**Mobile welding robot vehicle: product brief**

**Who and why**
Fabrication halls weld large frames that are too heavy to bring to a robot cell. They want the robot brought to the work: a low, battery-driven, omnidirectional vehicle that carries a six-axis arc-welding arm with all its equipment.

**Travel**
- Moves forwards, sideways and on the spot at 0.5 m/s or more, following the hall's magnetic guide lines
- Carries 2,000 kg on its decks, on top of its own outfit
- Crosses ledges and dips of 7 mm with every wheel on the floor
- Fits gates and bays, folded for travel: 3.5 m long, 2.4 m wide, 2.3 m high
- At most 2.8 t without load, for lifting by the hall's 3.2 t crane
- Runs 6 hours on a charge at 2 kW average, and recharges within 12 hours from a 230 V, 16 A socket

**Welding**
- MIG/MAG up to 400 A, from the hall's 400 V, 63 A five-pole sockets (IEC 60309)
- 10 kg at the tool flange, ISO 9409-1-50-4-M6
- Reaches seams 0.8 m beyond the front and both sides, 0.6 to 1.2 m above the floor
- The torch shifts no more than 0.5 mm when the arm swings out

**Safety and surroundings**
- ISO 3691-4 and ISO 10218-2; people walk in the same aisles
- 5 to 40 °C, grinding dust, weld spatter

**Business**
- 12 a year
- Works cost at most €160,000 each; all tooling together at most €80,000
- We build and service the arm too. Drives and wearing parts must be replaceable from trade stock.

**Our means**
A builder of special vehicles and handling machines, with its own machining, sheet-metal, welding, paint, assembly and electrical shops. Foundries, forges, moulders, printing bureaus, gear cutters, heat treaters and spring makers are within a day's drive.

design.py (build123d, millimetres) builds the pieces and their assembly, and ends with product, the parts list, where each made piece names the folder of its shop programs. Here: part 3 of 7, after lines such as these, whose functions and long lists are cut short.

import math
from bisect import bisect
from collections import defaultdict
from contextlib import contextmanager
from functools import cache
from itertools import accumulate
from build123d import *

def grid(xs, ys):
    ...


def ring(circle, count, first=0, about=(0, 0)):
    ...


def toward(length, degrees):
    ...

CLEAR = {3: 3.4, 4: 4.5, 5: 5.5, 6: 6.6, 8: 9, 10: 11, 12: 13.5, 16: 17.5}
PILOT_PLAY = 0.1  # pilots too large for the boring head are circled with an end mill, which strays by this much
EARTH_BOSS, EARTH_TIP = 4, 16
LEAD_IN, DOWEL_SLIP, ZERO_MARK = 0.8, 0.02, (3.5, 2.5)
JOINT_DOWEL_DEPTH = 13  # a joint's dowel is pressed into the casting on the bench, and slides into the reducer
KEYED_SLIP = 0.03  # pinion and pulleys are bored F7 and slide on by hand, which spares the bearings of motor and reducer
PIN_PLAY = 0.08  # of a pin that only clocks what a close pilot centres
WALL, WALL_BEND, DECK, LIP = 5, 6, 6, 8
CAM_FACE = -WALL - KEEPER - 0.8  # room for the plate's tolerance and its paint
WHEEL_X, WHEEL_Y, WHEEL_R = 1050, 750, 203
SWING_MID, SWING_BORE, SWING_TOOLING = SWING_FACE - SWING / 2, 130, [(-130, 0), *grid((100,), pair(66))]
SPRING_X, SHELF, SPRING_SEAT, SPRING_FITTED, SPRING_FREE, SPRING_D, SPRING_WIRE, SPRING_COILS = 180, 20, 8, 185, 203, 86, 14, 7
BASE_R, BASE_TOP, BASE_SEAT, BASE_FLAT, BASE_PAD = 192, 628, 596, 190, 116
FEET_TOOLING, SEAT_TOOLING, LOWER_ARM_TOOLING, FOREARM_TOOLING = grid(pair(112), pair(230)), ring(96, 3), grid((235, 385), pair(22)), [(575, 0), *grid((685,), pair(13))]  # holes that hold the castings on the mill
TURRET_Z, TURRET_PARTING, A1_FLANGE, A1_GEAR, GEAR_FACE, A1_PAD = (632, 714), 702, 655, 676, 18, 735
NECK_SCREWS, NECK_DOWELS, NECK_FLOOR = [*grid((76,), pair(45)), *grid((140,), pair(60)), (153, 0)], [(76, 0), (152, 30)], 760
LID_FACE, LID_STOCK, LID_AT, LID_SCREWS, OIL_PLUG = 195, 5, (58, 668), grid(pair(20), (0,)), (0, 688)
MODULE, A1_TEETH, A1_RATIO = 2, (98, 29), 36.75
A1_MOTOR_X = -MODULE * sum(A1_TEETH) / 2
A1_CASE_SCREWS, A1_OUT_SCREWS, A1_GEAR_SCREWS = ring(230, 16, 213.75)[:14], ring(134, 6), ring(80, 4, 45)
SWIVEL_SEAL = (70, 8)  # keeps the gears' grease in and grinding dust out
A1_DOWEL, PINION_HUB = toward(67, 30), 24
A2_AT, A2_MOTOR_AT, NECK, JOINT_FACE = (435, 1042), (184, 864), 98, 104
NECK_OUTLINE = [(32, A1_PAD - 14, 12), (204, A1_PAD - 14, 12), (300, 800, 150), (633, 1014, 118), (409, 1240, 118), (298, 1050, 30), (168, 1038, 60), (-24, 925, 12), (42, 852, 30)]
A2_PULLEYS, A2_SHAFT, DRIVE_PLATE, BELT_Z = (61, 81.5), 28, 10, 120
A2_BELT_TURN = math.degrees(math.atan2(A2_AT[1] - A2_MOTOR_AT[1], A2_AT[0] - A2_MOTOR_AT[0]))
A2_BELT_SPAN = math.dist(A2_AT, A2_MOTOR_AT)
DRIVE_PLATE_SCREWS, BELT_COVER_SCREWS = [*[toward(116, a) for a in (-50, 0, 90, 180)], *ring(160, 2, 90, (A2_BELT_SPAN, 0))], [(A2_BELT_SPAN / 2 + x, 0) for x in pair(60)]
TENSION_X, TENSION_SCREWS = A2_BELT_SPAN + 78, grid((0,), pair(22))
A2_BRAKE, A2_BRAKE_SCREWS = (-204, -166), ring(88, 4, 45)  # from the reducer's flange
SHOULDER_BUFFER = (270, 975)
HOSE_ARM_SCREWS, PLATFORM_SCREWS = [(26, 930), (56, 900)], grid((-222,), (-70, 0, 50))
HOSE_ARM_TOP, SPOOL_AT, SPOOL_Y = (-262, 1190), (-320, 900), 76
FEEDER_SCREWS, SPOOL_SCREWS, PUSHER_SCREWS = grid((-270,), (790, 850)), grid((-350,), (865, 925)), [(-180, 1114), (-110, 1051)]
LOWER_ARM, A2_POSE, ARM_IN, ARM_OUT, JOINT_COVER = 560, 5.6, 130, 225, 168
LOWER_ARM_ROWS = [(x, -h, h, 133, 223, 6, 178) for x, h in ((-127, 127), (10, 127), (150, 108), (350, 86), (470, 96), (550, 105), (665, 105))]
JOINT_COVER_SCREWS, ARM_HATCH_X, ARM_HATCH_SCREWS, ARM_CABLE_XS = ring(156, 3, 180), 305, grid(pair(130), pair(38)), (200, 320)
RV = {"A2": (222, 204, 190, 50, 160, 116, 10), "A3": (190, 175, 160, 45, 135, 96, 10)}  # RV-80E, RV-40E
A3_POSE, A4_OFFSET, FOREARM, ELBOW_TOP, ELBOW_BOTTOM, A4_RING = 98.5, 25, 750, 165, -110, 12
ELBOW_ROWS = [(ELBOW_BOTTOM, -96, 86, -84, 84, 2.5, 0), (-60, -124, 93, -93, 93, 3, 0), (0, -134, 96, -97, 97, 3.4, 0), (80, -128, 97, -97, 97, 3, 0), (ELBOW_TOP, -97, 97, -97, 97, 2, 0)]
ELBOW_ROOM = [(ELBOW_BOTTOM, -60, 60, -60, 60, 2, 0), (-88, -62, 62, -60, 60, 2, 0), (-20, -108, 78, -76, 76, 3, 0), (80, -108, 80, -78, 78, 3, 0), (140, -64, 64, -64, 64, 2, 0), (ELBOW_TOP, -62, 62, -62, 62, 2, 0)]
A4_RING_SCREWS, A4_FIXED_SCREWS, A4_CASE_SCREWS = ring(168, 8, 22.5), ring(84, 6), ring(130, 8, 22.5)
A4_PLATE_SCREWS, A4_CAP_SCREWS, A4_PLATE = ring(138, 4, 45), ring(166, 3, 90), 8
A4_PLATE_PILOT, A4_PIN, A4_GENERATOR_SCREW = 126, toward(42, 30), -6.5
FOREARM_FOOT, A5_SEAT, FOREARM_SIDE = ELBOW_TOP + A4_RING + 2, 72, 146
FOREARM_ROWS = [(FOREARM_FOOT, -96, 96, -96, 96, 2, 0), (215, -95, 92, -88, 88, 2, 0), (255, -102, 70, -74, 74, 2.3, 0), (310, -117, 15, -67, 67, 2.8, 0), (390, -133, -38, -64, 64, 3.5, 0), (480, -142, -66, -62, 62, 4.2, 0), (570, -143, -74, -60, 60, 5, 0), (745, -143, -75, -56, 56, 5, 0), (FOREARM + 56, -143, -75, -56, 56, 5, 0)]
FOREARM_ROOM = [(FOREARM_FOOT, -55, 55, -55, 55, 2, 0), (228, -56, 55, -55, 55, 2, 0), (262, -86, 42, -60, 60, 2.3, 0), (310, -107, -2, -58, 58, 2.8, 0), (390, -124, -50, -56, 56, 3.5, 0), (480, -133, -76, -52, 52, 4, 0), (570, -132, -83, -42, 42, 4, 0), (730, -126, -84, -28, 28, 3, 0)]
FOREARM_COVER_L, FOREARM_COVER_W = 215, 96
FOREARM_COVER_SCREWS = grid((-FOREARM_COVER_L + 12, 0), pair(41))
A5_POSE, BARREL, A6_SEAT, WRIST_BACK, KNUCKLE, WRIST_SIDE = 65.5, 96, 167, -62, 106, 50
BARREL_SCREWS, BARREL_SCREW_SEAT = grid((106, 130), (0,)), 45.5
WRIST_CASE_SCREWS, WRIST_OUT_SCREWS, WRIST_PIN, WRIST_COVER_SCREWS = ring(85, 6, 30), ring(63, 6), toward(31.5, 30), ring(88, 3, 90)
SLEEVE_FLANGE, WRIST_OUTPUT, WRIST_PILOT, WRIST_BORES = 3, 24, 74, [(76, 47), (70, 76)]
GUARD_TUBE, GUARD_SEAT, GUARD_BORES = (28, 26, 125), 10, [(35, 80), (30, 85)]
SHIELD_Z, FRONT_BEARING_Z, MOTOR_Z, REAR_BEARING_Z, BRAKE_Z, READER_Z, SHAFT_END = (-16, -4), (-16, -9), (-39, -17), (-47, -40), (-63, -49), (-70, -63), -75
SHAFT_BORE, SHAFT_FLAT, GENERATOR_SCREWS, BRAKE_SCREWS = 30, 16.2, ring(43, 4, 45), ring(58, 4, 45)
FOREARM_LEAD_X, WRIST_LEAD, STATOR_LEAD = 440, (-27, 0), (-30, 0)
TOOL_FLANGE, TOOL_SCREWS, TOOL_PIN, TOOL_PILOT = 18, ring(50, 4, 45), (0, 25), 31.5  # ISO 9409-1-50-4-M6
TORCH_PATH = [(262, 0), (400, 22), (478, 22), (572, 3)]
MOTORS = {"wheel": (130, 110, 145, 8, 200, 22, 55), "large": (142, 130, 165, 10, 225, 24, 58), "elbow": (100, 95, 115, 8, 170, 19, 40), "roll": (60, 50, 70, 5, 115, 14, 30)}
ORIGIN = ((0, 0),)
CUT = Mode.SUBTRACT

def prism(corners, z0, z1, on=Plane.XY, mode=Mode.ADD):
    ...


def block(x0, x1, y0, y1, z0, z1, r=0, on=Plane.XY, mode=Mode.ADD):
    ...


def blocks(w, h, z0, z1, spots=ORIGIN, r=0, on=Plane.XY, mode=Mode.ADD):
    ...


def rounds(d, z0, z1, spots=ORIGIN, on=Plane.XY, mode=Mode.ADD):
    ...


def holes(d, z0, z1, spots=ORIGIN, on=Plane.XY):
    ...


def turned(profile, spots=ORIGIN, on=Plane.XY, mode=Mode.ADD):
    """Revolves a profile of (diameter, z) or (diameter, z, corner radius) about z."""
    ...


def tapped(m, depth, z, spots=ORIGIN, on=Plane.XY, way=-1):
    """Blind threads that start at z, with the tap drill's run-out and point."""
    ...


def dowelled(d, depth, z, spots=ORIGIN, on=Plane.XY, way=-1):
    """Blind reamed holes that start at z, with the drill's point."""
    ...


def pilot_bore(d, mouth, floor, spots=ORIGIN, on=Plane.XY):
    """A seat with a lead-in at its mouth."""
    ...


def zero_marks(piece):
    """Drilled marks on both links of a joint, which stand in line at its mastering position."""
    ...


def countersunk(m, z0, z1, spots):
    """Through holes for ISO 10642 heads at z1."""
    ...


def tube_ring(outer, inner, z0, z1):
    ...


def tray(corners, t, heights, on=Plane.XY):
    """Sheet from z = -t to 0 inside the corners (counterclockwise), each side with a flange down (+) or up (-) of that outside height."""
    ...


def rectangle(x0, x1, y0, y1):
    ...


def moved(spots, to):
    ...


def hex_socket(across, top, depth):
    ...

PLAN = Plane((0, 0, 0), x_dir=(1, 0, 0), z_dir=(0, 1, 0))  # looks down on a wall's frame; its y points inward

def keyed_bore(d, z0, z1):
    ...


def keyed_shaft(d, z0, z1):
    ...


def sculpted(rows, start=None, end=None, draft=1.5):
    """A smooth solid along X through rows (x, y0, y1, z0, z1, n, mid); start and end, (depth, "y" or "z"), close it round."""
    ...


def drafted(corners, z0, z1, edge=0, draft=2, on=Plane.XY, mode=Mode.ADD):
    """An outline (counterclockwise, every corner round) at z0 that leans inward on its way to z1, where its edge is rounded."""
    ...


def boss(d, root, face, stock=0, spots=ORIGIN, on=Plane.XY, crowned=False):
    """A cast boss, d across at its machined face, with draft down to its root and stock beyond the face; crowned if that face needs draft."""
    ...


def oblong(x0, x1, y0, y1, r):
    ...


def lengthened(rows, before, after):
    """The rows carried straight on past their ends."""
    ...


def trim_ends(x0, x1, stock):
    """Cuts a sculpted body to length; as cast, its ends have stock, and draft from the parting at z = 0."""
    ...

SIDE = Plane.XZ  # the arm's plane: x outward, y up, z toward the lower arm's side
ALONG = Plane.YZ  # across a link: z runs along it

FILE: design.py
def involute_gear(teeth, z0, z1):
    """Spur teeth of 20 degrees with 0.1 of backlash, one of them on +x."""
    pitch = MODULE * teeth / 2
    base, tip, root = pitch * math.cos(math.radians(20)), pitch + MODULE, pitch - 1.25 * MODULE
    unrolled = lambda r: math.tan(a := math.acos(min(base / r, 1))) - a
    half = lambda r: math.degrees((math.pi * MODULE / 2 - 0.1) / (2 * pitch) + unrolled(pitch) - unrolled(r))
    flank, edges = (root, pitch, tip), []
    for k in range(teeth):
        at, step = 360 * k / teeth, 360 / teeth
        rising, falling = ([toward(r, at + s * half(r)) for r in flank] for s in (-1, 1))
        edges += [Edge.make_three_point_arc(*rising), Edge.make_line(rising[-1], falling[-1]), Edge.make_three_point_arc(*falling[::-1]), Edge.make_line(falling[0], toward(root, at + step - half(root)))]
    extrude(Pos(0, 0, z0) * Face(Wire(edges)), z1 - z0, dir=(0, 0, 1))


@cache
def make_centre_gear():
    with BuildPart() as gear:
        involute_gear(A1_TEETH[0], 0, GEAR_FACE)
        holes(64, 0, GEAR_FACE)
        countersunk(6, 0, GEAR_FACE, A1_GEAR_SCREWS)
    return gear.part


@cache
def make_pinion():
    bore = MOTORS["large"][5] + KEYED_SLIP
    with BuildPart() as gear:
        involute_gear(A1_TEETH[1], 0, GEAR_FACE + 4)
        rounds(42, -PINION_HUB, 0)
        keyed_bore(bore, -PINION_HUB, GEAR_FACE + 4)
        pilot_bore(bore, -PINION_HUB, 0)
        holes(6, 0, 22, [(0, 12)], PLAN)
    return gear.part


@cache
def make_cable_tube():
    with BuildPart() as tube:
        turned([(46, BASE_SEAT - 22), (51, BASE_SEAT - 22), (52.04, BASE_SEAT - 20), (52.04, BASE_SEAT), (54, BASE_SEAT), (54, TURRET_Z[1]), (46, TURRET_Z[1])])
    return tube.part


def drive_plate_frame():
    """On the turret's far face: x from the shoulder's motor to its reducer, z into the turret."""
    return SIDE.location * Pos(*A2_MOTOR_AT, -JOINT_FACE) * Rot(0, 0, A2_BELT_TURN)

@cache
def turret_blank(stock=0):
    (z0, z1), mid, lean = TURRET_Z, TURRET_PARTING, 2 * math.tan(math.radians(1.5))
    with BuildPart() as turret:
        turned([(0, z0 - stock), (2 * BASE_R - lean * (mid - z0 + stock), z0 - stock), (2 * BASE_R, mid), (2 * BASE_R - lean * (z1 - mid), z1, 8), (0, z1)])
        for pad in (oblong(-240, -42, -92, 92, 12), oblong(32, 208, 2 - NECK, NECK - 2, 12)):
            drafted(pad, mid, A1_PAD + stock)
        for (x, z), half, below in ((LID_AT, 31, 25), (OIL_PLUG, 16, 15)):
            for end in (z - below, mid + 6):
                drafted(oblong(x - half, x + half, -LID_FACE - LID_STOCK, -160, 4), mid, end)
    return turret.part


@cache
def turret_core(prints=0):
    """The hollow for the swivel's reducer, the ring-shaped pocket round it, and the pinion's room."""
    z0, seat, ceiling, motor = TURRET_Z[0], A1_FLANGE - 3, A1_GEAR + GEAR_FACE, [(A1_MOTOR_X, 0)]
    with BuildPart() as core:
        turned([(0, z0 - 4), (344, z0 - 4), (344, ceiling + 4, 8), (254, ceiling + 4, 8), (254, seat), (198, seat), (198, ceiling), (0, ceiling)])
        turned([(0, A1_GEAR - 16), (92, A1_GEAR - 16, 10), (92, ceiling + 5), (0, ceiling + 5)], motor, mode=CUT)
        block(-12, 12, -BASE_R, -100, OIL_PLUG[1] - 12, ceiling + 5, mode=CUT)  # a rib carries the grease way
        turned([(0, seat - 1), (198, seat - 1), (198, ceiling), (0, ceiling)])
        turned([(0, A1_GEAR - 2), (63, A1_GEAR - 2), (63, A1_PAD + 3), (63 - 0.1 * prints, A1_PAD + 4 + prints), (0, A1_PAD + 4 + prints)], motor)
        if prints:
            turned([(0, z0 - prints), (344 - 0.1 * prints, z0 - prints), (344, z0 - 3), (0, z0 - 3)])
    return core.part


@cache
def make_turret():
    motor, ceiling = [(A1_MOTOR_X, 0)], A1_GEAR + GEAR_FACE + 3
    with BuildPart() as turret:
        add(turret_blank())
        add(turret_core(), mode=CUT)
        holes(270, TURRET_Z[0], A1_FLANGE)
        pilot_bore(205 + PILOT_PLAY, A1_FLANGE, ceiling)
        holes(58, A1_FLANGE, A1_PAD)
        holes(SWIVEL_SEAL[0], TURRET_Z[1] - SWIVEL_SEAL[1], A1_PAD)
        tapped(8, 17.5, A1_FLANGE, A1_CASE_SCREWS, way=1)
        pilot_bore(MOTORS["large"][1] + PILOT_PLAY, A1_PAD, A1_PAD - 4, motor)
        holes(70, A1_GEAR - 5, A1_PAD, motor)
        tapped(10, 18, A1_PAD, ring(MOTORS["large"][2], 4, 45, motor[0]))
        tapped(8, 16, A1_PAD, PLATFORM_SCREWS)
        holes(CLEAR[12], ceiling, A1_PAD, NECK_SCREWS)
        holes(20, ceiling, A1_PAD - 24, NECK_SCREWS)
        holes(10, ceiling, A1_PAD, NECK_DOWELS)
        block(-40, 100, *TURRET_Z, LID_FACE, LID_FACE + 10, on=SIDE, mode=CUT)
        tapped(4, 9, LID_FACE, moved(LID_SCREWS, LID_AT), SIDE)
        tapped(12, 16, LID_FACE, [OIL_PLUG], SIDE)
        holes(10.3, 90, LID_FACE - 16, [OIL_PLUG], SIDE)
        zero_marks("Turret")
    return turret.part


DRIVE_PLATE_BOSSES = [(p.X, p.Z) for p in ((drive_plate_frame() * Pos(*spot)).position for spot in DRIVE_PLATE_SCREWS + moved(TENSION_SCREWS, (TENSION_X, 0)))]


@cache
def shoulder_blank(stock=0):
    with BuildPart() as neck:
        for s in (-1, 1):
            drafted(NECK_OUTLINE, 0, s * NECK, 6, on=SIDE)
        boss(RV["A2"][0] + 4, NECK - 10, JOINT_FACE, stock, [A2_AT], SIDE)
        boss(30, NECK - 10, JOINT_FACE, stock, HOSE_ARM_SCREWS, SIDE)
        boss(26, 10 - NECK, -JOINT_FACE, stock, DRIVE_PLATE_BOSSES + HOSE_ARM_SCREWS[:1], SIDE)  # the last is a foot for milling
        far, fall = 2 * NECK, 2 * NECK * math.tan(math.radians(1.2)) * bool(stock)
        prism([(-far, 700), (far, 700), (far, A1_PAD - 1.5 * stock + fall), *[(0, A1_PAD - 1.5 * stock)] * bool(stock), (-far, A1_PAD - 1.5 * stock + fall)], 0, 300, ALONG, CUT)
    return neck.part


@cache
def shoulder_core(prints=0):
    """The neck's hollow, with its four windows."""
    reach = JOINT_FACE + 1 + prints
    hollow = [(54, NECK_FLOOR, 14), (222, NECK_FLOOR, 30), (290, 817, 120), (604, 1018, 98), (413, 1211, 98), (310, 1032, 50), (172, 1018, 50), (6, 920, 14), (62, 858, 30)]
    with BuildPart() as core:
        for s in (-1, 1):
            drafted(hollow, 0, s * (NECK - 18), 9, on=SIDE)
        for d, at, ends in ((200, A2_MOTOR_AT, (-1, 1)), (RV["A2"][2] - 7, A2_AT, (1,)), (110, A2_AT, (-1,))):
            for s in ends:
                turned([(0, s * 60), (d, s * 60), (d, s * NECK), (d - 0.1 * (reach - NECK), s * reach), (0, s * reach)], [at], SIDE)
    return core.part


@cache
def make_shoulder():
    _, circle, pilot, depth, *_ = RV["A2"]
    with BuildPart() as neck:
        add(shoulder_blank())
        add(shoulder_core(), mode=CUT)
        holes(12, A1_PAD, NECK_FLOOR + 2, NECK_SCREWS)
        holes(10 + DOWEL_SLIP, A1_PAD, NECK_FLOOR + 2, NECK_DOWELS)
        pilot_bore(pilot + PILOT_PLAY, JOINT_FACE, JOINT_FACE - depth - 2, [A2_AT], SIDE)
        tapped(8, 16.5, JOINT_FACE, ring(circle, 12, 15, A2_AT), SIDE)
        tapped(10, 15, JOINT_FACE, HOSE_ARM_SCREWS, SIDE)
        tapped(8, 14, -JOINT_FACE, DRIVE_PLATE_BOSSES, SIDE, way=1)
        tapped(6, 11, NECK, [SHOULDER_BUFFER], SIDE)
        zero_marks("Shoulder housing")
    return neck.part


@cache
def make_shoulder_buffer():
    with BuildPart() as buffer:
        turned([(0, -10), (6, -10), (6, 0), (25, 0), (25, 25, 3), (0, 25)])
    return buffer.part


@cache
def make_turret_lid():
    with BuildPart() as lid:
        blocks(54, 44, 0, 3, r=5)
        holes(CLEAR[4], 0, 3, LID_SCREWS)
    return lid.part


@cache
def make_oil_plug():
    """The swivel's spur gears are greased through it."""
    with BuildPart() as plug:  # DIN 908
        turned([(0, -12), (12, -12), (12, 0), (19, 0), (19, 4, 1), (0, 4)])
        hex_socket(6, 4, 6)
    return plug.part


@cache
def make_drive_plate():
    _, pilot, circle, m, *_ = MOTORS["large"]
    span = A2_BELT_SPAN
    with BuildPart() as plate:
        prism([(-132, -142, 100), (span + 60, -90, 40), (span + 60, 90, 40), (-132, 150, 90)], -DRIVE_PLATE, 0)
        holes(pilot + 0.4, -DRIVE_PLATE, 0)
        holes(50, -DRIVE_PLATE, 0, [(span, 0)])
        holes(m, -DRIVE_PLATE, 0, ring(circle, 4, 45))
        blocks(CLEAR[8] + 6, CLEAR[8], -DRIVE_PLATE, 0, DRIVE_PLATE_SCREWS, r=4, mode=CUT)  # slots set the belt's tension
        holes(6, -DRIVE_PLATE, 0, BELT_COVER_SCREWS)
    return plate.part


@cache
def make_tension_block():
    """Its screw bears on the drive plate's end: it sets the belt's tension, and keeps the plate from slipping back."""
    with BuildPart() as part:
        blocks(24, 68, -12, 0, r=4)
        holes(CLEAR[8], -12, 0, TENSION_SCREWS)
        holes(6, -12, 12, [(0, -6)], Plane.YZ)
    return part.part


@cache
def make_shoulder_brake(disc):
    """On the reducer's own input, so that the arm is held, and its angle known, without the belt."""
    z0, z1 = A2_BRAKE
    with BuildPart() as brake:
        if disc:
            turned([(0, z0 + 2), (44, z0 + 2), (44, z1 - 14), (70, z1 - 14), (70, z1 - 6), (44, z1 - 6), (44, z1 - 1), (0, z1 - 1)])
            keyed_bore(28.02, z0, z1)
        else:
            turned([(44.2, z0), (104, z0), (104, z1), (44.2, z1), (44.2, z1 - 5.9), (70.2, z1 - 5.9), (70.2, z1 - 14.1), (44.2, z1 - 14.1)])
            holes(CLEAR[6], z0, z1, A2_BRAKE_SCREWS)
            holes(11, z0, z0 + 7, A2_BRAKE_SCREWS)
    return brake.part


BELT_W, BELT_COVER = 30, 56


@cache
def make_pulley(d, shaft, flanged):
    """Drawn at its pitch diameter, without teeth."""
    with BuildPart() as pulley:
        rounds(d, -2, BELT_W + 2)
        for z in (-2, BELT_W + 0.5) * flanged:
            rounds(d + 8, z, z + 1.5)
        keyed_bore(shaft + KEYED_SLIP, -2, BELT_W + 2)
        for mouth in (-2, BELT_W + 2):
            pilot_bore(shaft + KEYED_SLIP, mouth, BELT_W / 2)
        holes(6, 0, d, [(0, -BELT_W / 2)], PLAN)
    return pulley.part


@cache
def make_belt():
    a, b = (d / 2 for d in A2_PULLEYS)
    lean = 90 + math.degrees(math.asin((b - a) / A2_BELT_SPAN))
    with BuildPart() as belt:
        for thick, mode in ((4, Mode.ADD), (0, CUT)):
            with BuildSketch():
                with BuildLine():
                    small, large = CenterArc((0, 0), a + thick, lean, 360 - 2 * lean), CenterArc((A2_BELT_SPAN, 0), b + thick, -lean, 2 * lean)
                    Line(small @ 1, large @ 0)
                    Line(large @ 1, small @ 0)
                make_face()
            extrude(amount=BELT_W, mode=mode)
    return belt.part


@cache
def make_belt_cover():
    with BuildPart() as cover:
        tray(rectangle(-72, A2_BELT_SPAN + 56, -68, 68), 1.5, [BELT_COVER - 1] * 4)
        holes(CLEAR[6], -1.5, 0, BELT_COVER_SCREWS)
    return cover.part


@cache
def make_cycloidal(axis, part):
    """The housing's face is z = 0; the output looks toward +z."""
    flange, circle, pilot, depth, out, out_circle, m = RV[axis]
    face = ARM_IN + 5 - JOINT_FACE
    with BuildPart() as unit:
        if part == "case":
            turned([(40.2, -depth), (pilot - 2, -depth), (pilot - 0.04, 1 - depth), (pilot - 0.04, 0), (flange, 0), (flange, 16), (out + 0.2, 16), (out + 0.2, 5), (out + 10.2, 5), (out + 10.2, 0), (out - 19.8, 0), (out - 19.8, 8 - depth), (40.2, 8 - depth)])
            holes(CLEAR[8], 0, 16, ring(circle, 12, 15))
            holes(50.2, 3.9 - depth, 8 - depth)
            if axis == "A2":
                tube_ring(90, 40.2, A2_BRAKE[1], -depth)  # carries the pulley shaft's bearings and the brake
                tube_ring(104, 40.2, A2_BRAKE[1], A2_BRAKE[1] + 14)
                holes(6, A2_BRAKE[1], A2_BRAKE[1] + 12, A2_BRAKE_SCREWS)
        elif part == "output":
            turned([(40.2, 8.1 - depth), (out - 20, 8.1 - depth), (out - 20, 0.1), (out + 10, 0.1), (out + 10, 4.9), (out - 0.04, 4.9), (out - 0.04, face - 0.5), (out - 1, face), (0, face), (0, 10), (40.2, 10)])
            holes(m, face - 20, face, ring(out_circle, 8, 22.5))
            holes(10 + DOWEL_SLIP, face - JOINT_DOWEL_DEPTH, face, [(out_circle / 2, 0)])
        elif axis == "A2":
            rounds(40, A2_BRAKE[1], 9.9)
            keyed_shaft(A2_SHAFT, 2 - 2 * JOINT_FACE, A2_BRAKE[1])
            add(Rot(180, 0, 0) * pulley_shaft())
        else:
            rounds(40, -depth, 9.9)
            rounds(50, 4 - depth, 8 - depth)
            rounds(20, -150, -depth)
            rounds(34, 6 - 2 * JOINT_FACE, -150)
            keyed_bore(MOTORS["elbow"][5] + 0.02, 6 - 2 * JOINT_FACE, 44 - 2 * JOINT_FACE)
    return unit.part


def pulley_shaft():
    with BuildPart() as shaft:
        keyed_shaft(A2_SHAFT, 2 * JOINT_FACE - 2, JOINT_FACE + BELT_Z + BELT_W + 6)
    return shaft.part


@cache
def make_platform():
    with BuildPart() as plate:
        block(-400, -204, -90, SPOOL_Y + 30, 0, 8, r=10)
        holes(CLEAR[8], 0, 8, PLATFORM_SCREWS)
    return plate.part


@cache
def make_spool_upright():
    with BuildPart() as plate:
        prism([(-390, A1_PAD + 8), (-215, A1_PAD + 8), (-215, 880, 20), (-300, 955, 20), (-390, 955, 20)], 0, 8)
        holes(CLEAR[8], 0, 8, FEEDER_SCREWS + SPOOL_SCREWS)
    return plate.part


@cache
def make_spool_case():
    with BuildPart() as case:
        turned([(0, 0), (300, 0, 8), (300, -50), (308, -50), (308, -60), (300, -60), (300, -110, 20), (0, -110)], [SPOOL_AT])
        holes(20, -10, 0, FEEDER_SCREWS)
        holes(8, -16, 0, SPOOL_SCREWS)
    return case.part


@cache
def make_wire_feeder():
    with BuildPart() as feeder:
        block(-300, -212, 770, 870, 0, 150, r=8)
        rounds(84, 110, 190, [(-300, 862)])
        rounds(52, 190, 205, [(-300, 862)])
        rounds(36, 880, 962, [(-308, -160)], PLAN)
        rounds(30, 780, 840, [(-318, -175)], PLAN)
        holes(8, 0, 16, FEEDER_SCREWS)
    return feeder.part


@cache
def make_hose_arm():
    x, z = HOSE_ARM_TOP
    with BuildPart() as arm:
        prism([(58, 875, 12), (85, 905, 12), (x + 42, z), (x - 36, z)], 0, 12)
        holes(CLEAR[10], 0, 12, HOSE_ARM_SCREWS)
        holes(CLEAR[6], 0, 12, PUSHER_SCREWS)
    return arm.part


CLAMP_SCREWS = grid((-32, 32), (32,))


@cache
def make_hose_arm_top():
    with BuildPart() as plate:
        block(-48, 48, -16, 52, 0, 8, r=6)
        holes(6, 0, 8, CLAMP_SCREWS)
    return plate.part


@cache
def make_hose_clamp():
    with BuildPart() as clamp:
        block(-44, 44, 0, 46, 0, 10, r=4)
        block(-20, 20, 0, 46, 10, 32)
        block(-85, 30, 0, 46, 32, 48, r=4)
        block(-128, -84, -4, 50, 48, 122, r=4)
        block(-100, -70, 0, 46, 32, 60)
        turned([(0, -175), (26, -175), (42, -160), (42, -128), (40, -84), (40, -40), (0, -40)], [(23, 97)], Plane.YZ)
        holes(CLEAR[6], 0, 10, CLAMP_SCREWS)
        holes(12, 10, 48, CLAMP_SCREWS)
    return clamp.part


@cache
def make_wire_pusher():
    (x0, z0), (x1, z1) = PUSHER_SCREWS
    along = Plane(((x0 + x1) / 2, (z0 + z1) / 2, 0), x_dir=(x1 - x0, z1 - z0, 0))
    with BuildPart() as motor:
        block(-62, 62, -40, 12, -20, 0, r=5, on=along)
        turned([(0, -60), (50, -60, 5), (50, 35), (38, 38), (38, 80, 4), (0, 80)], [(-56, -10)], Plane(along.location * Plane.YZ.location))
        holes(6, -14, 0, PUSHER_SCREWS)
    return motor.part


# ================================================================ Arm: links
# The lower arm: x from the shoulder to the elbow, z away from the arm's plane.
LOWER_ARM_JOINTS = (("A2", (0, 0)), ("A3", (LOWER_ARM, 0)))
ARM_WEB = ARM_IN + 23
ARM_RIM, ARM_BOSS, ARM_BOSS_DEPTH = 9, 22, 17  # the covers' rims are as thin as the shell, with a boss behind each screw


@cache
def lower_arm_blank(stock=0):
    with BuildPart() as arm:
        add(sculpted(LOWER_ARM_ROWS, (127, "z"), (105, "z"), 3))
        for axis, at in LOWER_ARM_JOINTS:
            boss(JOINT_COVER + 6, ARM_OUT - 25, ARM_OUT, stock, [at])
            boss(RV[axis][4] + 36, ARM_IN + 25, ARM_IN, stock, [at])
        lean = math.tan(math.radians(2)) * 20
        drafted(oblong(ARM_HATCH_X - 142 - lean, ARM_HATCH_X + 142 + lean, -52 - lean, 52 + lean, 16), ARM_OUT - 20, ARM_OUT + stock)
    return arm.part


@cache
def lower_arm_core(prints=0):
    rows = [(x, y0 + 9, y1 - 9, ARM_IN + 11, ARM_OUT - 10, 4, mid) for x, y0, y1, _, _, _, mid in LOWER_ARM_ROWS]
    rows[0], rows[-1] = (rows[0][0] + 9, *rows[0][1:]), (rows[-1][0] - 9, *rows[-1][1:])
    with BuildPart() as core:
        add(sculpted(rows, (118, "z"), (96, "z"), 3))
        for axis, at in LOWER_ARM_JOINTS:
            turned([(0, ARM_IN), (RV[axis][4] + 24, ARM_IN), (RV[axis][4] + 4, ARM_WEB + 3), (0, ARM_WEB + 3)], [at], mode=CUT)
            turned([(0, ARM_OUT - 30), (JOINT_COVER + 12, ARM_OUT - 30), (JOINT_COVER - 6, ARM_OUT - ARM_RIM, 5), (0, ARM_OUT - ARM_RIM)], [at])
            rounds(ARM_BOSS, ARM_OUT - ARM_BOSS_DEPTH, ARM_OUT, moved(JOINT_COVER_SCREWS, at), mode=CUT)
            rounds(142, ARM_OUT - 30, ARM_OUT + 1 + prints, [at])
        rounds(ARM_BOSS, ARM_OUT - ARM_BOSS_DEPTH, ARM_OUT, moved(ARM_HATCH_SCREWS, (ARM_HATCH_X, 0)), mode=CUT)
        blocks(220, 70, ARM_OUT - 30, ARM_OUT + 1 + prints, [(ARM_HATCH_X, 0)], r=20)
        rounds(44, ARM_IN - prints, ARM_IN + 30, grid(ARM_CABLE_XS, (0,)))
    return core.part


@cache
def make_lower_arm():
    with BuildPart() as arm:
        add(lower_arm_blank())
        add(lower_arm_core(), mode=CUT)
        for axis, at in LOWER_ARM_JOINTS:
            *_, out, circle, m = RV[axis]
            pilot_bore(out + PILOT_PLAY, ARM_IN, ARM_IN + 5, [at])
            dowelled(10, JOINT_DOWEL_DEPTH, ARM_IN + 5, moved([(circle / 2, 0)], at), way=1)
            holes(CLEAR[m], ARM_IN, ARM_WEB + 5, ring(circle, 8, 22.5, at))
            holes(22, ARM_WEB, ARM_WEB + 5, ring(circle, 8, 22.5, at))
            tapped(5, 10, ARM_OUT, moved(JOINT_COVER_SCREWS, at))
        tapped(5, 10, ARM_OUT, moved(ARM_HATCH_SCREWS, (ARM_HATCH_X, 0)))
        holes(CLEAR[6], ARM_IN, ARM_WEB, LOWER_ARM_TOOLING)
        zero_marks("Lower arm")
    return arm.part


@cache
def make_joint_cover():
    with BuildPart() as cover:
        rounds(JOINT_COVER, 0, 3)
        holes(CLEAR[5], 0, 3, JOINT_COVER_SCREWS)
    return cover.part


@cache
def make_arm_hatch():
    with BuildPart() as cover:
        blocks(280, 100, 0, 2, r=14)
        holes(CLEAR[5], 0, 2, ARM_HATCH_SCREWS)
    return cover.part


# The elbow housing: x along the forearm from the elbow's level, z toward the lower arm.
A3_AT = (0, -A4_OFFSET)


@cache
def elbow_blank(stock=0):
    with BuildPart() as elbow:
        add(sculpted(lengthened(ELBOW_ROWS, 8, 8)))
        trim_ends(ELBOW_BOTTOM, ELBOW_TOP, 1.5 * stock)
        boss(RV["A3"][0] + 6, 40, JOINT_FACE, stock, [A3_AT])
        boss(146, -50, -JOINT_FACE, stock, [A3_AT])
    return elbow.part


@cache
def elbow_core(prints=0):
    with BuildPart() as core:
        add(sculpted(lengthened(ELBOW_ROOM, 30, 30)))
        rounds(RV["A3"][2] - 7, 30, JOINT_FACE + 1 + prints, [A3_AT])
        rounds(80, -JOINT_FACE - 1 - prints, 0, [A3_AT])
    return core.part


@cache
def make_elbow():
    _, circle, pilot, depth, *_ = RV["A3"]
    _, motor_pilot, motor_circle, m, *_ = MOTORS["elbow"]
    with BuildPart() as elbow:
        add(elbow_blank())
        add(elbow_core(), mode=CUT)
        pilot_bore(pilot + PILOT_PLAY, JOINT_FACE, JOINT_FACE - depth - 2, [A3_AT])
        tapped(8, 16.5, JOINT_FACE, ring(circle, 12, 15, A3_AT))
        pilot_bore(motor_pilot, -JOINT_FACE, 4 - JOINT_FACE, [A3_AT])
        tapped(m, 17, -JOINT_FACE, ring(motor_circle, 4, 45, A3_AT), way=1)
        pilot_bore(132, ELBOW_TOP, ELBOW_TOP - 6, on=ALONG)
        pilot_bore(A4_PLATE_PILOT, ELBOW_BOTTOM, ELBOW_BOTTOM + 4, on=ALONG)
        tapped(6, 16, ELBOW_TOP, A4_RING_SCREWS, ALONG)
        tapped(6, 14, ELBOW_BOTTOM, A4_PLATE_SCREWS, ALONG, way=1)
        holes(8, 50, JOINT_FACE, [KEY_HOLE_AT])
        holes(*KEY_SEAT, JOINT_FACE, [KEY_HOLE_AT])
        zero_marks("Elbow housing")
    return elbow.part


@cache
def make_a4_ring():
    with BuildPart() as part:
        turned([(44, -5), (130.9, -5), (131.85, -4.5), (131.85, 0), (194, 0), (194, A4_RING), (110, A4_RING), (110, A4_RING - 3), (44, A4_RING - 3)])
        countersunk(6, 0, A4_RING, A4_RING_SCREWS)
        holes(CLEAR[8], -5, A4_RING, A4_FIXED_SCREWS)
        holes(6 + PIN_PLAY, -5, A4_RING, [A4_PIN])
        zero_marks("Roll ring")
    return part.part


@cache
def make_a4_reducer(part):
    """From the ring's top along z: the inner part stands on the ring, and the case turns with the forearm."""
    with BuildPart() as unit:
        if part == "fixed":
            turned([(30.2, -3), (109.96, -3), (109.96, 12), (114, 12), (114, 20), (100, 20), (100, 30), (60.2, 30), (60.2, 19.9), (30.2, 19.9)])
            holes(8, -3, 15, A4_FIXED_SCREWS)
            turned([(0, -11), (5, -11), (6, -10), (6, -3), (0, -3)], [A4_PIN])
        elif part == "case":
            turned([(110.2, 3), (118, 3), (118, 14), (142, 14), (142, 28), (117.96, 28), (117.96, 39), (116, 40), (0, 40), (0, 30.1), (100.2, 30.1), (100.2, 20.1), (114.2, 20.1), (114.2, 11.9), (110.2, 11.9)])
            holes(CLEAR[5], 14, 28, A4_CASE_SCREWS)
        else:
            rounds(30, -10, 29.9)
            rounds(60, 20, 29.9)
            holes(12.04, -10, 14)
            block(4.55, 7, -5, 5, -10, 14)
            holes(4, 0, 15, [(0, A4_GENERATOR_SCREW)], Plane.YZ)
    return unit.part


A4_MOTOR_X = ELBOW_BOTTOM - A4_PLATE
A4_COUPLING, A4_SHAFT, A4_FLAT = A4_MOTOR_X + 8, (A4_MOTOR_X + 34, ELBOW_TOP + A4_RING + 12), (4.5, 26)
KEY_HOLE_AT, KEY_SEAT = (A4_COUPLING + 12, 0), (9, 84)  # the key reaches the coupling through a hole that a set screw closes


@cache
def make_a4_shaft():
    (z0, z1), (across, length) = A4_SHAFT, A4_FLAT
    with BuildPart() as shaft:
        turned([(0, z0), (11, z0), (12, z0 + 0.5), (12, z1 - 0.5), (11, z1), (0, z1)])
        for start in (z0, z1 - length):
            block(across, 7, -7, 7, start, start + length, mode=CUT)
    return shaft.part


@cache
def make_a4_coupling():
    z0, z1 = A4_COUPLING, A4_SHAFT[0]
    with BuildPart() as coupling:
        rounds(28, z0, z1 + 24)
        for z in (z0 + 25, z0 + 28, z0 + 31):  # the bellows
            turned([(22, z), (30, z), (30, z + 1.5), (22, z + 1.5)], mode=CUT)
        keyed_bore(MOTORS["roll"][5] + 0.02, z0, z0 + 24)
        holes(12.04, z1, z1 + 24)
        block(A4_FLAT[0] + 0.05, 7, -5, 5, z1, z1 + 24)
        holes(4, 0, 15, [(0, -z0 - 12)], PLAN)
        holes(4, 0, 15, [(0, z1 + 12)], Plane.YZ)
    return coupling.part


@cache
def make_a4_plate():
    _, pilot, circle, m, *_ = MOTORS["roll"]
    spigot, top = A4_PLATE_PILOT - 0.15, A4_PLATE + 3
    with BuildPart() as plate:
        turned([(pilot + 1, 0), (180, 0), (180, A4_PLATE), (spigot, A4_PLATE), (spigot, top - 0.5), (spigot - 1, top), (pilot, top), (pilot, 0.5)])
        holes(m, 0, top, ring(circle, 4, 45))
        holes(CLEAR[6], 0, A4_PLATE, A4_PLATE_SCREWS)
        holes(4, 0, A4_PLATE, A4_CAP_SCREWS)
    return plate.part


@cache
def make_a4_cap():
    with BuildPart() as cap:
        turned([(0, -124), (146, -124, 22), (158, -5), (180, -5), (180, 0), (156, 0), (153, -8), (141, -121, 19), (0, -121)])
        holes(CLEAR[4], -5, 0, A4_CAP_SCREWS)
        holes(11, -60, -5, A4_CAP_SCREWS)
        holes(20, 0, 90, [(0, 94)], PLAN)  # the motor's lead
    return cap.part


# The forearm: x along it from the elbow's level, -y toward its cover.
A5_FACE = Plane((FOREARM, -A5_SEAT, 0), x_dir=(1, 0, 0), z_dir=(0, 1, 0))
FOREARM_COVER_FACE = Plane((FOREARM, -FOREARM_SIDE, 0), x_dir=(1, 0, 0), z_dir=(0, -1, 0))


def forearm_cover_outline(grown=0):
    half = FOREARM_COVER_W / 2 + grown
    return [(-FOREARM_COVER_L - grown, -half, 8), (half, -half, half - 0.5), (half, half, half - 0.5), (-FOREARM_COVER_L - grown, half, 8)]


def wrist_drive_core(on, prints):
    """The core that leaves stock in a wrist drive's bores."""
    turned([(0, 1 + prints), (68, 1 + prints), (64, -72), (24, -72), (24, -86), (0, -86)], on=on)


def wrist_drive_bores(on):
    for d, depth in WRIST_BORES:
        pilot_bore(d, 0, -depth, on=on)
    tapped(4, 11, 0, WRIST_CASE_SCREWS, on)


@cache
def forearm_blank(stock=0):
    with BuildPart() as arm:
        add(sculpted(lengthened(FOREARM_ROWS, 8, 0), end=(56, "y")))
        trim_ends(FOREARM_FOOT, 2 * FOREARM, 1.5 * stock)
        boss(96, -24, 0, stock, on=A5_FACE, crowned=True)
        drafted(forearm_cover_outline(2), -22, 0, on=FOREARM_COVER_FACE)
    return arm.part


@cache
def forearm_core(prints=0):
    with BuildPart() as core:
        add(sculpted(lengthened(FOREARM_ROOM, 30, 0)))
        wrist_drive_core(A5_FACE, prints)
        blocks(180, 44, -30, 1, [(-100, 0)], r=16, on=FOREARM_COVER_FACE)
        rounds(WRIST_BORES[-1][0] + 2, -3, 1, on=FOREARM_COVER_FACE)  # the bore runs out here
        if prints:
            drafted(forearm_cover_outline(2.5), 0, prints, on=FOREARM_COVER_FACE)  # forms the cover's face flat
    return core.part


@cache
def make_forearm():
    foot = FOREARM_FOOT - 2
    with BuildPart() as arm:
        add(forearm_blank())
        add(forearm_core(), mode=CUT)
        holes(146, foot, foot + 28, on=ALONG)
        pilot_bore(118 + PILOT_PLAY, foot + 28, foot + 42, on=ALONG)
        tapped(5, 10, foot + 28, A4_CASE_SCREWS, ALONG, way=1)
        wrist_drive_bores(A5_FACE)
        tapped(4, 8, 0, FOREARM_COVER_SCREWS, FOREARM_COVER_FACE)
        holes(20, -110, -40, [(FOREARM_LEAD_X, 0)], PLAN)  # the wrist's leads
        holes(CLEAR[6], -110, -40, FOREARM_TOOLING, PLAN)
        zero_marks("Forearm")
    return arm.part


@cache
def make_forearm_cover():
    with BuildPart() as cover:
        prism(forearm_cover_outline(), 0, 3)
        holes(CLEAR[4], 0, 3, FOREARM_COVER_SCREWS)
    return cover.part


# The wrist: x along the torch from the wrist's centre, z toward the forearm.
A6_FACE = ALONG.offset(A6_SEAT)
WRIST_JOINT, WRIST_SKIRT = A5_SEAT - SLEEVE_FLANGE - WRIST_OUTPUT, A5_SEAT - 2


@cache
def wrist_blank(stock=0):
    with BuildPart() as wrist:
        turned([(0, WRIST_BACK - 2 * stock), (62, WRIST_BACK - stock), (62, WRIST_BACK), (86, -25, 40), (BARREL - 4, 60), (BARREL, A6_SEAT), (BARREL, A6_SEAT + stock), (0, A6_SEAT + 2.4 * stock)], on=ALONG)
        turned([(0, -WRIST_SIDE - 2.4 * stock), (KNUCKLE - 6, -WRIST_SIDE - stock), (KNUCKLE - 6, -WRIST_SIDE), (KNUCKLE, 30), (KNUCKLE, WRIST_SKIRT + stock), (0, WRIST_SKIRT + 2.4 * stock)])
    return wrist.part


@cache
def wrist_core(prints=0):
    with BuildPart() as core:
        wrist_drive_core(A6_FACE, prints)
        turned([(0, WRIST_BACK - 1 - prints), (42, WRIST_BACK - 1 - prints), (42, 0), (70, 40), (74, A6_SEAT - 84, 2), (0, A6_SEAT - 84)], on=ALONG)
        turned([(0, -WRIST_SIDE - 1 - prints), (78, -WRIST_SIDE - 1 - prints), (78, WRIST_JOINT - 14, 1.5), (0, WRIST_JOINT - 14)])
    return core.part


@cache
def wrist_skirt_core(prints=0):
    """The room of the bend's reducer. Its closed floor keeps the grease in, and the hose room's fume and water out."""
    with BuildPart() as core:
        turned([(0, WRIST_JOINT + 6), (88, WRIST_JOINT + 6), (88, WRIST_SKIRT + 1 + prints), (0, WRIST_SKIRT + 1 + prints)])
    return core.part


@cache
def make_wrist():
    with BuildPart() as wrist:
        add(wrist_blank())
        add(wrist_core(), mode=CUT)
        add(wrist_skirt_core(), mode=CUT)
        holes(95, WRIST_JOINT + 3, WRIST_SKIRT)
        pilot_bore(WRIST_PILOT, WRIST_JOINT + 3, WRIST_JOINT)
        holes(4 + PIN_PLAY, 0, WRIST_JOINT, [(WRIST_PIN[0], -WRIST_PIN[1])])
        holes(CLEAR[5], 0, WRIST_JOINT, WRIST_OUT_SCREWS)
        holes(11, 0, WRIST_JOINT - 12, WRIST_OUT_SCREWS)
        tapped(4, 8, -WRIST_SIDE, WRIST_COVER_SCREWS, way=1)
        wrist_drive_bores(A6_FACE)
        for d, depth in GUARD_BORES:
            holes(d, -depth, 0, on=A6_FACE)
        holes(14, -GUARD_BORES[-1][1], 0, [WRIST_LEAD], A6_FACE)  # passes the motor's plug
        holes(4, 30, BARREL, BARREL_SCREWS)
        holes(9, BARREL_SCREW_SEAT, BARREL, BARREL_SCREWS)
        zero_marks("Wrist housing")
    return wrist.part


@cache
def make_wrist_cover():
    with BuildPart() as cover:
        rounds(KNUCKLE - 6, 0, 3)
        holes(CLEAR[4], 0, 3, WRIST_COVER_SCREWS)
    return cover.part


# A wrist drive, the same for the bend and the flange: a cartridge that is built and tested on the bench, and held by the reducer's six screws.
# The reducer's flange is at z = 0 and the output looks toward +z
@cache
def make_wrist_reducer(part):
    out = WRIST_PILOT - 0.03
    with BuildPart() as unit:
        if part == "case":
            turned([(56, SHIELD_Z[1]), (71, SHIELD_Z[1]), (71.97, SHIELD_Z[1] + 0.5), (71.97, 0), (93, 0), (93, 12), (74.2, 12), (74.2, 8), (78.2, 8), (78.2, 3), (66.2, 3), (66.2, -1), (56, -1)])
            holes(CLEAR[4], 0, 12, WRIST_CASE_SCREWS)
        elif part == "output":
            turned([(52.2, -0.9), (66, -0.9), (66, 3.1), (78, 3.1), (78, 7.9), (out, 7.9), (out, WRIST_OUTPUT - 0.5), (out - 1, WRIST_OUTPUT), (50, WRIST_OUTPUT), (50, 12.1), (52.2, 12.1)])
            holes(5, WRIST_OUTPUT - 11, WRIST_OUTPUT, WRIST_OUT_SCREWS)
            turned([(0, WRIST_OUTPUT), (4, WRIST_OUTPUT), (4, WRIST_OUTPUT + 5), (3, WRIST_OUTPUT + 6), (0, WRIST_OUTPUT + 6)], [WRIST_PIN])
        else:
            tube_ring(52, 35, 0, 12)
            holes(CLEAR[3], 0, 12, GENERATOR_SCREWS)
    return unit.part

@cache
def make_motor_sleeve():
    """Seats, each with a shoulder, for the reducer and the front shield, the stator and the rear bearing; brake and encoder are screwed to its back."""
    d, back = WRIST_BORES[0][0] - 0.05, BRAKE_Z[1]
    with BuildPart() as sleeve:
        turned([(73, 0), (93, 0), (93, -SLEEVE_FLANGE), (d, -SLEEVE_FLANGE), (d, back + 1), (d - 2, back), (44, back), (44, REAR_BEARING_Z[0] - 0.1), (47.01, REAR_BEARING_Z[0] - 0.1), (47.01, REAR_BEARING_Z[1] - 0.5), (48, REAR_BEARING_Z[1]), (66, REAR_BEARING_Z[1]), (66, MOTOR_Z[0]), (70, MOTOR_Z[0]), (70, SHIELD_Z[0] - 0.3), (70.6, SHIELD_Z[0]), (72, SHIELD_Z[0]), (72, -0.5)])
        holes(CLEAR[4], -SLEEVE_FLANGE, 0, WRIST_CASE_SCREWS)
        holes(3, back, MOTOR_Z[0], BRAKE_SCREWS)
        holes(5.5, back, MOTOR_Z[0], [STATOR_LEAD])
    return sleeve.part


@cache
def make_front_shield():
    (z0, z1), lip = SHIELD_Z, FRONT_BEARING_Z[1]
    with BuildPart() as shield:
        turned([(53, z0), (71.4, z0), (71.96, z0 + 0.3), (71.96, z1), (54, z1), (54, lip + 1.5), (49, lip + 1.5), (49, lip), (51.99, lip), (51.99, z0 + 0.5)])
    return shield.part


@cache
def make_wrist_brake(disc):
    """The disc floats on its hub, which the shaft's flat drives."""
    with BuildPart() as brake:
        if disc:
            tube_ring(44, 34.04, *BRAKE_Z)
            block(SHAFT_FLAT + 0.03, 18, -7, 7, *BRAKE_Z)
            turned([(40, BRAKE_Z[1] - 1), (46, BRAKE_Z[1] - 1), (46, BRAKE_Z[1]), (40, BRAKE_Z[1])], mode=CUT)
        else:
            tube_ring(66, 44.4, *BRAKE_Z)
            holes(CLEAR[3], *BRAKE_Z, BRAKE_SCREWS)
            block(-34, STATOR_LEAD[0] + 2.5, -3, 3, *BRAKE_Z, mode=CUT)  # the motor's leads pass outside the coil
    return brake.part


ENCODER_SCREW = (0, SHAFT_END + 2.5)


@cache
def make_wrist_encoder(ring):
    """The ring's set screw also keeps the brake's hub on its shoulder. The reader carries the drive's one keyed socket."""
    with BuildPart() as encoder:
        if ring:
            tube_ring(42, 34.04, SHAFT_END, READER_Z[1])
            block(SHAFT_FLAT + 0.03, 18, -7, 7, SHAFT_END, READER_Z[1])
            holes(3, 0, 22, [ENCODER_SCREW], Plane.YZ)
        else:
            tube_ring(66, 42.6, *READER_Z)
            holes(CLEAR[3], *READER_Z, BRAKE_SCREWS)
            blocks(9, 11, READER_Z[0] - 5, READER_Z[0], [WRIST_LEAD], r=1)
    return encoder.part


@cache
def make_guard_tube():
    """It turns with the tool flange, and keeps the torch's lines off the motor's shaft."""
    d, bore, length = GUARD_TUBE
    with BuildPart() as tube:
        turned([(bore, 0), (d, 0), (d, 1 - length), (d - 0.6, -length), (bore + 0.6, -length), (bore, 1 - length)])
    return tube.part


@cache
def make_rotor_shaft():
    """From its rear: encoder and brake, rear bearing, rotor and front bearing, each against a shoulder, then the wave generator's collar and pilot."""
    seats = [(34, SHAFT_END, BRAKE_Z[1]), (35.01, BRAKE_Z[1], REAR_BEARING_Z[1]), (38, REAR_BEARING_Z[1], MOTOR_Z[1]), (40.01, MOTOR_Z[1], FRONT_BEARING_Z[1]), (43, FRONT_BEARING_Z[1], -7), (50, -7, 0)]
    with BuildPart() as shaft:
        turned([(SHAFT_BORE, SHAFT_END), *[spot for d, z0, z1 in seats for spot in ((round(d) - 1, z0), (d, z0 + 0.5), (d, z1))], (34.97, 0), (34.97, 7.5), (34, 8), (SHAFT_BORE, 8)])
        block(SHAFT_FLAT, 20, -10, 10, SHAFT_END, BRAKE_Z[1], mode=CUT)
        tapped(3, 4.6, 0, GENERATOR_SCREWS)
    return shaft.part


@cache
def make_shaft_cap():
    """Nothing runs through the bend's shaft: this keeps the reducer's grease from reaching the brake through it."""
    with BuildPart() as cap:
        rounds(SHAFT_BORE + 0.2, 0, 6)
    return cap.part


@cache
def make_wrist_cap():
    with BuildPart() as cap:
        turned([(93.4, 0.3 - SLEEVE_FLANGE), (102, 0.3 - SLEEVE_FLANGE), (102, 19), (98, 22), (WRIST_PILOT + 0.6, 22), (WRIST_PILOT + 0.6, 12), (93.4, 12)])
        holes(CLEAR[4], 12, 22, WRIST_CASE_SCREWS)
        holes(7.5, 17.5, 22, WRIST_CASE_SCREWS)
        zero_marks("Wrist cap")
    return cap.part


@cache
def make_tool_flange():
    seat, bore = GUARD_TUBE[0] + 0.1, GUARD_TUBE[1]
    with BuildPart() as flange:
        turned([(seat + 1, 0), (WRIST_PILOT, 0), (WRIST_PILOT, -1.5), (80, -1.5), (80, TOOL_FLANGE - 1), (78, TOOL_FLANGE), (TOOL_PILOT + 1, TOOL_FLANGE), (TOOL_PILOT, TOOL_FLANGE - 0.5), (TOOL_PILOT, TOOL_FLANGE - 5), (bore, TOOL_FLANGE - 5), (bore, GUARD_SEAT), (seat, GUARD_SEAT), (seat, 0.5)])
        holes(CLEAR[5], 0, TOOL_FLANGE, WRIST_OUT_SCREWS)
        holes(9.5, TOOL_FLANGE - 7, TOOL_FLANGE, WRIST_OUT_SCREWS)
        holes(6, 0, TOOL_FLANGE, TOOL_SCREWS)
        holes(6.01, 0, TOOL_FLANGE, [TOOL_PIN])
        holes(4 + PIN_PLAY, 0, TOOL_FLANGE, [WRIST_PIN])
        zero_marks("Tool flange")
    return flange.part


TORCH_FACE = A6_SEAT + SLEEVE_FLANGE + WRIST_OUTPUT + TOOL_FLANGE


@cache
def make_torch_mount():
    with BuildPart() as mount:
        turned([(GUARD_TUBE[1], -4), (TOOL_PILOT - 0.03, -4), (TOOL_PILOT - 0.03, 0), (92, 0), (92, 26, 3), (70, 28), (64, 40), (30, 40), (30, 22), (GUARD_TUBE[1], 22)])
        holes(CLEAR[6], 0, 14, TOOL_SCREWS)
        holes(11, 14, 40, TOOL_SCREWS)
        rounds(6, -6, 0, [TOOL_PIN])
    return mount.part


@cache
def make_torch(part):
    """In the wrist's frame: the neck with its holder, the gas nozzle, and the seam sensor under the neck."""
    start, (x0, y0), (x1, y1) = TORCH_FACE + 40, TORCH_PATH[-2], TORCH_PATH[-1]
    with BuildPart() as torch:
        if part == "neck":
            with BuildLine() as path:
                FilletPolyline((start, 0), *TORCH_PATH[:-1], (x0 + (x1 - x0) / 10, y0 + (y1 - y0) / 10), radius=60)
            with BuildSketch(ALONG.offset(start)) as bar:
                Circle(13)
            sweep(bar.sketch, path.wire())
            turned([(0, start - 16), (30, start - 16), (30, start), (46, start), (42, start + 18), (0, start + 18)], on=ALONG)
        elif part == "nozzle":
            length = math.dist((x0, y0), (x1, y1))
            turned([(0, length / 10), (32, length / 10), (32, length / 10 + 9), (27, length / 10 + 9), (25, length - 15), (20, length), (15, length), (15, length - 20), (0, length - 20)], on=Plane((x0, y0, 0), z_dir=(x1 - x0, y1 - y0, 0)))
        else:
            block(start + 1, start + 72, -62, -26, -24, 24, r=4)
            block(start + 1, start + 16, -30, -15, -8, 8)
            turned([(0, start), (46, start), (42, start + 18), (0, start + 18)], on=ALONG, mode=CUT)
    return torch.part


# ================================================================ Assembly, in the order in which it goes together
UP, DOWN = (0, 0, 1), (0, 0, -1)
FLIP = Rot(180, 0, 0)
places, bodies = defaultdict(list), defaultdict(list)
joins, joints, stops, couples, drives, springs, wheels, order = [], [], [], [], [], [], [], []
benches = [order]


def point(at, *xyz):
    return [round(v, 3) for v in (at * Pos(*xyz)).position]


def heading(at, way):
    return [round(v, 5) + 0.0 for v in (at * Pos(*way)).position - at.position]


def copy_of(name, at, body):
    places[name].append(at)
    bodies[body].append(copy := f"{name}-{len(places[name])}")
    return copy


def put(name, at, body="chassis", way=UP, travel=60, **joined):
    """One copy comes in against way, which is given in its own frame; joined names its joins, as weld=[copies]."""
    copy = copy_of(name, at, body)
    benches[-1].append({"put": [copy], "from": heading(at, way), "travel": travel})
    for kind, others in joined.items():
        joins.extend([copy, other, kind] for other in ([others] if isinstance(others, str) else others))
    return copy


def put_unit(parts, way=UP, travel=60):
    """The parts (name, place, body) of one bought unit go in together."""
    copies = [copy_of(*part) for part in parts]
    benches[-1].append({"put": copies, "from": heading(parts[0][1], way), "travel": travel})
    return copies


def screws(name, at, spots=ORIGIN, z=0, body="chassis", under=False):
    """Screws whose heads bear at z; under: they are driven from below."""
    seats = [at * Pos(x, y, z) * (FLIP if under else Pos()) for x, y in spots]
    copies = [copy_of(name, seat, body) for seat in seats]
    benches[-1].append({"put": copies, "from": heading(seats[0], UP), "travel": int(name.split("x")[-1].split(",")[0]) + 3})
    return copies


def fixed_nuts(name, at, spots, z, sheet, kind="weld"):
    """Nuts that stay on the back of a sheet, which lies at z."""
    copies = [copy_of(name, at * Pos(x, y, z) * FLIP, "chassis") for x, y in spots]
    benches[-1].append({"put": copies, "from": heading(at, DOWN), "travel": 10})
    joins.extend([copy, sheet, kind] for copy in copies)


def earth_point(at, sheet, body="chassis"):
    """A stud of its own on bare metal, with the lug of its leads."""
    put("Earth stud", at, body, travel=10, weld=sheet)
    put("Earth lug", at * Pos(0, 0, EARTH_BOSS), body, travel=18)
    put("Lock nut M6", at * Pos(0, 0, EARTH_BOSS + 1.5), body, travel=18)


def by_way_of(*moves):
    """What was put last comes in along several straight moves, given from its place outward."""
    benches[-1][-1] = {"put": benches[-1][-1]["put"], "path": [list(move) for move in moves]}


@contextmanager
def group(name, at=Pos(), way=UP, travel=300):
    """What is built aside and then comes in as one."""
    benches.append([])
    yield
    built = benches.pop()
    benches[-1] += [{"group": name, "steps": built}, {"put": ["@" + name], "from": heading(at, way), "travel": travel}]


def hinge(name, on, moves, at, axis=UP, **more):
    joints.append({"name": name, "type": "hinge", "on": on, "moves": moves, "at": point(at, 0, 0, 0), "axis": heading(at, axis), **more})


def geared(name, on, at, ratio, between):
    """A reducer's input and all that turns with it."""
    hinge(f"{name} rotor", on, f"{name} rotor", at)
    couples.append({"follows": f"{name} rotor", "drive": name, "ratio": ratio, "between": between, "unit": True})


def panel_device(name, at, thickness, body="chassis"):
    device = put(name, at, body, travel=45)
    put("Fixing nut", at * Pos(0, 0, -thickness - 6), body, DOWN, 42)
    return device


def latch(name, at, thickness, door):
    lock, handle = put_unit([("Latch body", at, door), ("Latch handle", at, name)], travel=35)
    cam = at * Pos(0, 0, CAM_FACE - 3)
    for piece, place, body in (("Fixing nut", at * Pos(0, 0, -thickness - 6), door), ("Latch cam", cam, name), ("Button screw M5x12, thread lock", cam * FLIP, name)):
        put(piece, place, body)
        by_way_of(*from_above(at, 32)[:3 if thickness == WALL else 1])
    hinge(name, door, name, at, holds_by=[lock, handle])


MODULES = {f"{end} {side}": (sx, sy) for end, sx in (("front", -1), ("rear", 1)) for side, sy in (("left", -1), ("right", 1))}


def module_frame(sx, sy):
    return Plane((sx * WHEEL_X, sy * WHEEL_Y, WHEEL_R), x_dir=(sx, 0, 0), z_dir=(0, sy, 0)).location


def spring_frame(sx, sy):
    return Plane(point(module_frame(sx, sy), SPRING_X, 0, SWING_MID), x_dir=(sx, 0, 0), z_dir=UP).location
